**Background**

Laboratories that screen and extract samples need a single-use 96-well deep-well plate with V-bottomed wells of nominally 1.0 mL. Staff and robots fill, seal, shake, spin, freeze and stack it, then throw it away. It is bought by the case, so a low price matters greatly. We expect to sell 500,000 a year.

Our firm has cleanroom moulding, sheet forming, machining, welding, printing and packing, with outside toolmakers, extruders, film converters and sterilisers.

**Goals**

- Hold 0.8 mL in use, including when frozen under a mat with plugs 3 mm deep, and at least 0.95 mL to the brim.
- Seal every well separately with heat-seal foil, adhesive film or a mat.
- Stack with its own kind when filmed, without sliding, jamming or touching the film below.
- Show at a glance which way round it lies.
- Carry a maker's mark.

**Constraints**

- Footprint to ANSI/SLAS 1: 127.76 × 85.48 mm, ±0.25 mm.
- Short flange to ANSI/SLAS 3: 2.41 ±0.38 mm high, at least 1.27 mm wide.
- Wells to ANSI/SLAS 4: 8 × 12 at 9 mm pitch, A1 centred 14.38 mm from the left edge and 11.24 mm from the back, each within a zone 0.7 mm across.
- Mat plugs are round and fit mouths of 6.8 to 7.2 mm.
- Sealing surfaces in one plane within 0.2 mm.
- At most 37 mm tall and 80 g empty.
- Spins at 2,000 × g with the working fill, in a flat carrier without a support insert.
- Robot jaws squeeze the long sides with up to 20 N.
- Service from −80 °C to a 20-minute autoclave cycle at 121 °C; some lots are gamma-sterilised.
- Samples contain water, ethanol, DMSO or mild acids.

---

**How deep the wells must be**

The standards fix the outline and the well grid, and the mat fixes the mouth. I take a bore of 7.1 mm. What remains is depth. Water grows about 9% on freezing, so 0.8 mL becomes 0.87 mL, and it must fit below a 3 mm plug. With 0.5° of draft on the bore, that needs wells about 28 mm deep. I make them 29.9 mm, which gives 1.06 mL to the brim and 0.94 mL under the plug. The plate is then 33 mm tall.

The V-bottom is a cone of 120° included angle, with a 1 mm radius inside the tip so there is no sharp crevice. A 60° cone would guide a pellet better, but at the same height it takes about 0.06 mL. That leaves 0.88 mL under the plug against the 0.87 mL needed, which is too close.

**Tubes under a deck**

The simplest layout is a block with 96 holes. Over the grid it would be 108 × 72 × 29.9 mm less 96 × 1.06 mL, or about 131 cm³. At 0.9 g/cm³ that is 118 g before any skirt, and the lumps between four wells would cool slowly and sink. Thermoforming is cheap, but each 81 mm² of sheet would have to stretch over about 700 mm² of well. A 2 mm sheet would average 0.23 mm.

So I hang separate tubes from a 1.2 mm deck and surround them with a 1.2 mm skirt, all in one moulding. The tubes have 0.7 mm walls. At 2,000 × g, 0.8 mL stands about 23 mm deep and presses with 0.46 MPa, so the hoop stress is 0.46 × 3.3 / 0.7, or about 2 MPa. The tube wall is not the problem.

**The spin sets the structure**

The brief asks for 2,000 × g on a flat carrier, where the plate stands on its outer edge alone. The plate comes out at 71 g and the fill is 76.8 g, so the load is 0.148 kg × 9.81 × 2,000 = 2.9 kN. Over about 122 × 80 mm that is 0.30 MPa. A one-way strip across the 80 mm sees 0.30 × 80² / 8, about 240 N·mm per mm of length. The deck alone would see 240 × 6 / 1.2², about 1,000 MPa, so it needs depth below it.

Webs between the tubes give that depth. They are 1.3 mm thick at the deck and taper 0.5° a side. Along every column, and along the four middle rows, they run down to 3.3 mm above the bench and tie the cones together. One such web with its 9 mm of deck has a section modulus of about 176 mm³ at its lower edge, so 9 × 240 / 176 gives 12 MPa. If the column webs stopped at 17 mm, the modulus would be about 61 mm³ and the stress 35 MPa, around the yield of polypropylene. Beside the long walls there is little bending along the length, so the webs along the two outer rows on each side do stop at 17 mm.

Forty ribs, one at each end of every row and column, carry the load into the skirt. The 24 on the long sides also back those walls against a robot's jaws. The skirt stands on a foot 2 mm wide that reaches 0.25 mm in under it. Its bearing area is about 830 mm², so the mean pressure is 3.5 MPa. The foot's inner edge still lies about 0.35 mm outside the middle of the skirt wall, so the load tends to roll the foot outwards. Widening the foot inwards would cure that, but the same space has to drop over the plate below.

**Stacking without touching the film**

The plate is hollow underneath. Its foot drops 1.2 mm over the deck of the next plate, with about 0.23 mm of play a side, and a step inside it lands on the deck. Inside the deck's rounded edge only about 0.3 mm of flat meets that step, and the play can use up most of it. Twelve of the ribs therefore run on down as tapered tails, level with the step, and land 1.0 to 1.2 mm further in.

The well tips end 2.41 mm above the bench. In a stack that puts them 0.4 mm over the rims below, clear of a thin film at nominal sizes.

**Sealing on rims**

Foil could weld to the whole deck, over 5,000 mm² of it. Instead each mouth gets a rim 0.8 mm high with a flat land 0.43 mm wide. The 96 lands total about 1,040 mm², so the same platen force presses five times harder and makes 96 separate rings. A conical lead-in, 0.5 mm deep and 0.25 mm wide, guides the mat's plugs.

**Which way round**

The front left corner of the skirt, beside H1, is cut away from the deck down to a ledge 20 mm above the bench. The flange keeps all four corners, so nests and clamps find the full footprint.

**Polypropylene, and how it leaves the mould**

Polystyrene softens below 121 °C, and DMSO attacks polycarbonate. Natural medical-grade polypropylene stands both and is cheap. Lots for gamma need a radiation-stabilised grade.

At 500,000 a year a hardened steel injection mould pays. One cavity at an assumed 30 s a shot needs about 4,200 hours. Everything draws straight, parting at the underside of the foot. The skirt has 1° of draft, the flange 2°, and the tubes 0.5° inside and out so that their wall stays even. The pins for the bores are about four diameters long and draw back first. They end at the lead-in, so their witness line stays off the sealing land. Between tubes in the outer rows the steel is only about 0.8 mm thick and needs careful cooling.

Six valve gates sit between the wells, each in the middle of a 4 × 4 block, so no cone is more than about 50 mm of flow away. They shut off on pads 1.7 mm across that end 0.05 mm below the rims. Twelve shallow seats on the deck's long margins take pins that push the plate off the upper half. A stripper ring under the foot and ejectors between the wells then lift it evenly. A shallow 17 × 3.5 mm panel on the right margin is left blank for the maker's mark.

There are no bought parts and nothing to join. The plate is moulded, taken out by robot, cooled flat, inspected, leak-tested, stacked and bagged, then irradiated if ordered sterile.

**Check against the brief**

- Volume: met, 1.06 mL to the brim against 0.95 mL, and 0.94 mL under a plug against 0.87 mL frozen.
- Height and mass: met, 33 mm against 37 mm and 71 g against 80 g.
- Footprint and well grid: nominal sizes are on the standard; the tolerances are to be tested. A change of 0.2 points in shrinkage moves the length by 0.26 mm, so the process must be steady.
- Flange: met, 2.41 mm high, the standard's nominal, and 1.67 mm wide at its top, where 1.27 mm is the least. Only about 1.0 mm of that is flat between the edge and root radii.
- Mat fit: met, 7.1 mm bore, within the plugs' 6.8 to 7.2 mm.
- Separate seals, in one plane within 0.2 mm: to be tested. Warping or sink over the webs could spoil it, and a gate mark over 0.05 mm would stand above the rims. The webs are thicker than the deck, so sink and warp must be worked out before the mould is cut.
- Stacking: film clearance is 0.4 mm under the well tips, less the film's thickness and up to 0.2 mm where the rims lie out of plane. It isn't shown to be enough until limits are set for the heights of the tips and the step. The overlap is 1.2 mm. All this is for a film of up to about 117 × 76 mm; the tails would touch a larger one. Freedom from jamming is missed at the limits: two plates at opposite ends of the footprint tolerance differ by 0.5 mm and use up the play, which is 2 × 0.23 = 0.46 mm. The deck must be drawn in to leave more than 0.25 mm a side, because a foot that reaches in less rolls outwards more in a spin. A skirt draft of 1.15° would leave about 0.3 mm, but the rounded edges of the deck and flange have to be worked out anew with it, and the fit then tested. A mat thicker than 0.4 mm carries the tips and leaves an overlap of 1.6 mm less its thickness.
- Orientation: met, by the cut corner.
- Maker's mark: missed as it stands. The panel is there, but the brief gives no name or logo to put in it, so the firm must supply the artwork and the mark itself has still to be added. It must be cut into the mould face that forms the panel, with letters no taller than the panel's 0.1 mm depth.
- Spin: to be tested. At 2,000 × g I estimate about 1 mm of sag in the middle, against 2.41 mm under the tips, and about 1 mm of spread a side at a free foot. That makes the plate about 87.5 mm wide, so the buyer must be asked what room the carrier has. Notches at the middle tails and rib ends may yield locally, so 2,000 × g is a limit with no margin above it. A support pad would relieve them, but the brief rules it out. The notches themselves must be eased with larger radii or more material, and the stress there worked out before the test; this may cost some of the 9 g in hand.
- Jaw squeeze of 20 N: to be tested; I expect under 0.3 mm.
- Temperature, samples and gamma: to be tested. The material suits 121 °C and the listed liquids, but the rims must stay flat through the autoclave, and polypropylene is brittle at −80 °C, above all once irradiated.
- Price: not costed; mould, resin and machine time have still to be priced. One material, one shot and no assembly keep it low.

**Tight stacks, strained notches and a blank panel**

The model that follows still has the deck at its full width, the notches uneased and the panel empty. The deck and the notches hold up release to the toolmaker, as do the sums and limits still owed above; the mark can be cut into the finished mould, before the first delivery.

design.py (build123d, millimetres) builds the pieces and their assembly, and ends with product, the parts list, where each made piece names the folder of its shop programs. Its other words: order: each copy with the way it comes from, and how far; carries: the load of its use; yearly: how many are made in a year; spec: the ratings, loads, sizes and flows of such a product; tolerances: datums, sizes and fits that matter, by piece.

FILE: design.py
"""96-well deep-well plate, 1.0 mL round wells with V-bottoms: one polypropylene moulding."""
from math import radians, sin, tan

from build123d import *


LENGTH, WIDTH, CORNER_R = 127.76, 85.48, 3.18  # ANSI/SLAS 1 footprint
FLANGE_H = 2.41  # ANSI/SLAS 3 short flange
COLUMNS, ROWS, PITCH = 12, 8, 9  # ANSI/SLAS 4: centred, so A1 lies 14.38 and 11.24 from the edges
HEIGHT = 33  # over the sealing rims
FLANGE_W = 1.75  # ANSI/SLAS 3 asks for 1.27 or more
SKIRT_R, EDGE_R, ROOT_R = 1.3, 0.4, 0.3
WALL = 1.2
FOOT_W = 2  # reaches in under the skirt, to bear it in a spin, and drops over the deck of a plate below with 0.2 of play
DRAFT, SKIRT_DRAFT, FLANGE_DRAFT, RIM_DRAFT = 0.5, 1, 2, 5
CUT, LEDGE_Z = 6.3, 20  # orientation corner beside H1

BORE = 7.1  # takes the plug of a round-well mat; a 1.0 mL well holds 1.06 mL to the brim, and 0.8 mL in use under a seal
WELL_WALL = 0.7
RIM_D, RIM_H = 8.6, 0.8
LEAD_H, LEAD_W = 0.5, 0.25
CONE = 120  # included angle of the V-bottom
TIP_CLEAR = 0.4  # of the well tips over the rims and film of a plate below
TIP_R = 1  # inside the cone's tip

RIB_T, RIB_Z = 1.3, 6  # thickness at the deck, and lower edge
WEB_Z = 17  # lower edge of the webs along the outer rows
TIE_Z, TIE_ROWS = 3.3, (3, 4, 5, 6)  # along the columns and these rows the webs tie the cones together against a spin
TAIL_COLUMNS, TAIL_ROWS = (2, 5, 8, 11), (3, 6)  # ribs that run on down as stacking stops
COLUMN_TAIL, ROW_TAIL = (2.5, 1), (5, 1.2)  # width at the rib and at the foot
TAIL_R = 1.5

MARK_DEPTH = 0.1  # of the pin seats and the panel
PIN_D, PIN_Y = 2.5, 38  # push-off pins in the deck's margin
PANEL_L, PANEL_W, PANEL_X = 17, 3.5, 58.5  # blank panel for the maker's mark
GATE_BLOCK = 4  # each gate feeds a block of 4 x 4 wells from its middle
PAD_D, PAD_H = 1.7, 0.75  # gate pads between the wells: the feed is shut off at rim height, not at the deck

DECK_Z = HEIGHT - RIM_H
STEP_Z = FLANGE_H - WALL  # the step and the tails stand on the deck of a plate below, open or filmed
TIP_Z = STEP_Z + RIM_H + TIP_CLEAR
SKIRT_L, SKIRT_W = LENGTH - 2 * FLANGE_W, WIDTH - 2 * FLANGE_W
GATES = GridLocations(GATE_BLOCK * PITCH, GATE_BLOCK * PITCH, COLUMNS // GATE_BLOCK, ROWS // GATE_BLOCK).locations
PUSH_PINS = GridLocations(2 * PITCH, 2 * PIN_Y, COLUMNS // 2, 2).locations


def slope(angle):
    return tan(radians(angle))


def body(inset, foot):
    """Flange, skirt and deck as a solid; inset by a wall and the foot, it is the room inside them."""
    step, deck, corner = FLANGE_H - inset, DECK_Z - inset, SKIRT_R - inset / 2
    with BuildPart() as block:
        with BuildSketch(Plane.XY.offset(step)):
            RectangleRounded(SKIRT_L - 2 * inset, SKIRT_W - 2 * inset, corner)
        extrude(amount=deck - step, taper=SKIRT_DRAFT)
        with BuildSketch(Plane.XY.offset(deck)):
            with Locations(Location(((CUT - SKIRT_L) / 2, (CUT - SKIRT_W) / 2), 45) * Pos(inset, 0)):
                Rectangle(CUT, 2 * CUT, align=(Align.MAX, Align.CENTER))
        extrude(amount=LEDGE_Z - DECK_Z, taper=SKIRT_DRAFT, mode=Mode.SUBTRACT)
        with BuildSketch():
            RectangleRounded(LENGTH - 2 * foot, WIDTH - 2 * foot, corner if foot else CORNER_R)
        extrude(amount=step, taper=FLANGE_DRAFT)
        _, flange, *_, top = block.faces().filter_by(Plane.XY).sort_by(Axis.Z)
        if inset:
            fillet(flange.outer_wire().edges(), ROOT_R)
        else:
            fillet(flange.outer_wire().edges() + top.edges(), EDGE_R)
            fillet(flange.inner_wires()[0].edges(), ROOT_R)
    return block.part


def well(wall, top):
    """A well's inside (wall 0) or its outside: a drafted tube that ends in a round-tipped cone."""
    mouth = BORE / 2 + wall
    apex = TIP_Z + WELL_WALL + TIP_R - (TIP_R + wall) / sin(radians(CONE / 2))
    shoulder_r = (mouth - (HEIGHT - apex) * slope(DRAFT)) / (1 - slope(DRAFT) / slope(CONE / 2))
    shoulder_z = apex + shoulder_r / slope(CONE / 2)
    top_r = mouth - (HEIGHT - top) * slope(DRAFT)
    with BuildPart() as tube:  # no blend between tube and cone
        with BuildSketch(Plane.XZ) as section:
            Polygon((0, apex), (shoulder_r, shoulder_z), (top_r, top), (-top_r, top), (-shoulder_r, shoulder_z), align=None)
            fillet(section.vertices().sort_by(Axis.Y)[0], TIP_R + wall)
            split(bisect_by=Plane.YZ)
        revolve(axis=Axis.Z)
    return tube.part


def rim():
    """A flat-topped ring that foil or film seals on."""
    with BuildPart() as ring:
        with BuildSketch(Plane.XZ):
            Polygon((RIM_D / 2, DECK_Z), (RIM_D / 2 - RIM_H * slope(RIM_DRAFT), HEIGHT), (BORE / 2 + LEAD_W, HEIGHT),
                    (BORE / 2 - LEAD_H * slope(DRAFT), HEIGHT - LEAD_H), (BORE / 2 - RIM_H * slope(DRAFT), DECK_Z), align=None)
        revolve(axis=Axis.Z)
    return ring.part


def rib(span, wells, web_z, tail):
    """A blade along x through a line of wells: a rib at the skirt, a web between the wells."""
    top, inside, end = DECK_Z - WALL, span / 2 - WALL, span / 2 - 0.6 * WALL
    last = (wells - 1) * PITCH / 2
    foot = [(inside - tail[0], RIB_Z), (inside - tail[1], STEP_Z), (end, STEP_Z)] if tail else [(end, RIB_Z)]
    with BuildPart() as blade:
        with BuildSketch(Plane.XZ) as outline:
            Polygon((0, top), (0, web_z), (last, web_z), (last, RIB_Z), *foot, (end, top), align=None)
            if tail:
                fillet(outline.vertices().sort_by_distance(foot[0])[0], TAIL_R)
            mirror(about=Plane.YZ)
        extrude(amount=RIB_T, both=True)
        with BuildSketch(Plane.YZ.shift_origin((0, 0, top))):
            Trapezoid(RIB_T, top, 90 - DRAFT, rotation=180, align=(Align.CENTER, Align.MIN))
        extrude(amount=span, both=True, mode=Mode.INTERSECT)
    return blade.part


def make_plate():
    with BuildPart() as plate:
        add(body(0, 0))
        add(body(WALL, FOOT_W), mode=Mode.SUBTRACT)
        # Pin seats and panel on the deck
        with BuildSketch(Plane.XY.offset(DECK_Z)):
            with Locations(PUSH_PINS):
                Circle(PIN_D / 2)
            with Locations((PANEL_X, 0)):
                Rectangle(PANEL_W, PANEL_L)
        extrude(amount=-MARK_DEPTH, mode=Mode.SUBTRACT)
        # Gate pads
        with BuildSketch(Plane.XY.offset(DECK_Z)):
            with Locations(GATES):
                Circle(PAD_D / 2)
        extrude(amount=PAD_H, taper=RIM_DRAFT)
        # Ribs, webs and stacking tails
        for column, place in enumerate(GridLocations(PITCH, 0, COLUMNS, 1), 1):
            add(place * Rot(Z=90) * rib(SKIRT_W, ROWS, TIE_Z, COLUMN_TAIL if column in TAIL_COLUMNS else None))
        for row, place in enumerate(GridLocations(0, PITCH, 1, ROWS), 1):
            add(place * rib(SKIRT_L, COLUMNS, TIE_Z if row in TIE_ROWS else WEB_Z, ROW_TAIL if row in TAIL_ROWS else None))
        # Wells
        tube, bore, ring = well(WELL_WALL, DECK_Z - WALL), well(0, DECK_Z), rim()
        with GridLocations(PITCH, PITCH, COLUMNS, ROWS):
            add(tube)
            add(bore, mode=Mode.SUBTRACT)
            add(ring)
    return plate.part


if __name__ == "__main__":
    assembly = Compound(children=[
        Location((0, 0, 0)) * make_plate(),  # Plate-1
    ])

GRIP = [0, round((LEDGE_Z - FLANGE_H) * slope(SKIRT_DRAFT) - SKIRT_W / 2, 2), LEDGE_Z]  # the long walls, backed by the ribs
A1_X, A1_Y = -(COLUMNS - 1) * PITCH / 2, (ROWS - 1) * PITCH / 2
A1_RIM = [A1_X + (BORE + RIM_D) / 4, A1_Y, HEIGHT]
GRAMS, FILL_GRAMS, RCF = 71, 0.8 * COLUMNS * ROWS, 2000  # empty plate, working fill, spin rating in g
WEIGHT = round(GRAMS * 9.81 / 1000, 2)
SPIN_LOAD = round((GRAMS + FILL_GRAMS) * 9.81 / 1000 * RCF)
product = {
    "name": "96-well V-bottom deep-well plate, 1.0 mL",
    "yearly": 500000,
    "pieces": {"Plate": {"folder": "plate", "material": "PP medical", "finish": "clear"}},
    "order": [{"put": ["Plate-1"]}],
    "carries": [{"on": ["Plate-1"], "newtons": SPIN_LOAD}],  # a spin: from the cones through webs, ribs and skirt to the foot
    "tolerances": {"Plate": {  # footprint, flange and wells to ANSI/SLAS 1, 3 and 4, and the rim's height; from the foot and the two faces beside A1
        "datums": [[0, (WALL - WIDTH) / 2, 0], [0, WIDTH / 2, WALL], [-LENGTH / 2, 0, WALL]],
        "features": [{"at": [0, -WIDTH / 2, WALL], "place": 0.25},
                     {"at": [LENGTH / 2, 0, WALL], "place": 0.25},
                     {"at": [0, (FLANGE_W - WIDTH) / 2, FLANGE_H], "place": 0.38},
                     {"at": [A1_X, A1_Y, LEDGE_Z], "position": 0.7},
                     {"at": [-A1_X, -A1_Y, LEDGE_Z], "position": 0.7},
                     {"at": A1_RIM, "place": 0.2}]}},
    "spec": {
        "size": [LENGTH, WIDTH, HEIGHT], "grams": GRAMS,
        "mates": [["Plate-1", "SBS plate"], ["Plate-1", "wells 96"]],
        "wetted": ["Plate-1"], "meets": ["water", "ethanol", "DMSO", "autoclave"],
        "range_c": [-80, 121], "celsius": [-80, 121], "drop_mm": 900,
        "rcf": RCF,  # at the working fill, on the foot alone: the middle sags 1 mm, and the tips stay clear of the carrier
        "loads": [{"on": "Plate-1", "newtons": 20, "way": [0, 1, 0], "at": GRIP},  # a robot's jaw
                  {"on": "Plate-1", "newtons": 50, "way": [0, 0, -1], "at": [PITCH / 2, PITCH / 2 - (BORE + RIM_D) / 4, HEIGHT]}],  # pressing on a mat
        "acts": [
            {"act": "lift off a stack", "mate": "like plate", "from": 0, "to": 5, "grip": "Plate-1", "at": GRIP,
             "by": ["weight"], "curve": [[0, WEIGHT], [5, WEIGHT]], "source": "worked"},
            {"act": "plate grip", "mate": "gripper", "from": 0, "to": 0.1, "grip": "Plate-1", "at": GRIP,
             "by": ["stiffness of skirt and ribs"], "curve": [[0, 0], [0.1, 15]], "source": "estimated; usual 5 to 26 N"},
            {"act": "lift", "mate": "bench", "from": 0, "to": 40, "grip": "Plate-1", "at": GRIP,
             "by": ["weight"], "curve": [[0, WEIGHT], [40, WEIGHT]], "source": "worked"},
            {"act": "plate in nest", "mate": "SBS nest", "from": 0, "to": 5, "grip": "Plate-1", "at": GRIP,
             "by": ["nest spring rubbing on the flange"], "curve": [[0, 0], [2.5, 0], [3.5, 4], [4.8, 3], [5, 10]],
             "source": "estimated; usual 1 to 25 N"},
            # The mat and the film are sold apart; they are what moves, and they meet the plate on its rims
            {"act": "press mat on", "mate": "sealing mat", "from": 0, "to": 3, "at": A1_RIM, "hold": "Plate-1",
             "by": ["a row of mat plugs rubbing in the bores", "back pressure"], "curve": [[0, 0], [0.8, 30], [2.7, 35], [3, 50]],
             "source": "estimated; 20 to 50 N a row"},
            {"act": "seal peel", "mate": "sealing film", "from": 0, "to": 120, "at": A1_RIM, "hold": "Plate-1",
             "by": ["adhesive"], "curve": [[0, 0], [5, 15], [15, 10], [110, 10], [120, 0]], "source": "estimated; usual 5 to 40 N"},
        ],
    },
}
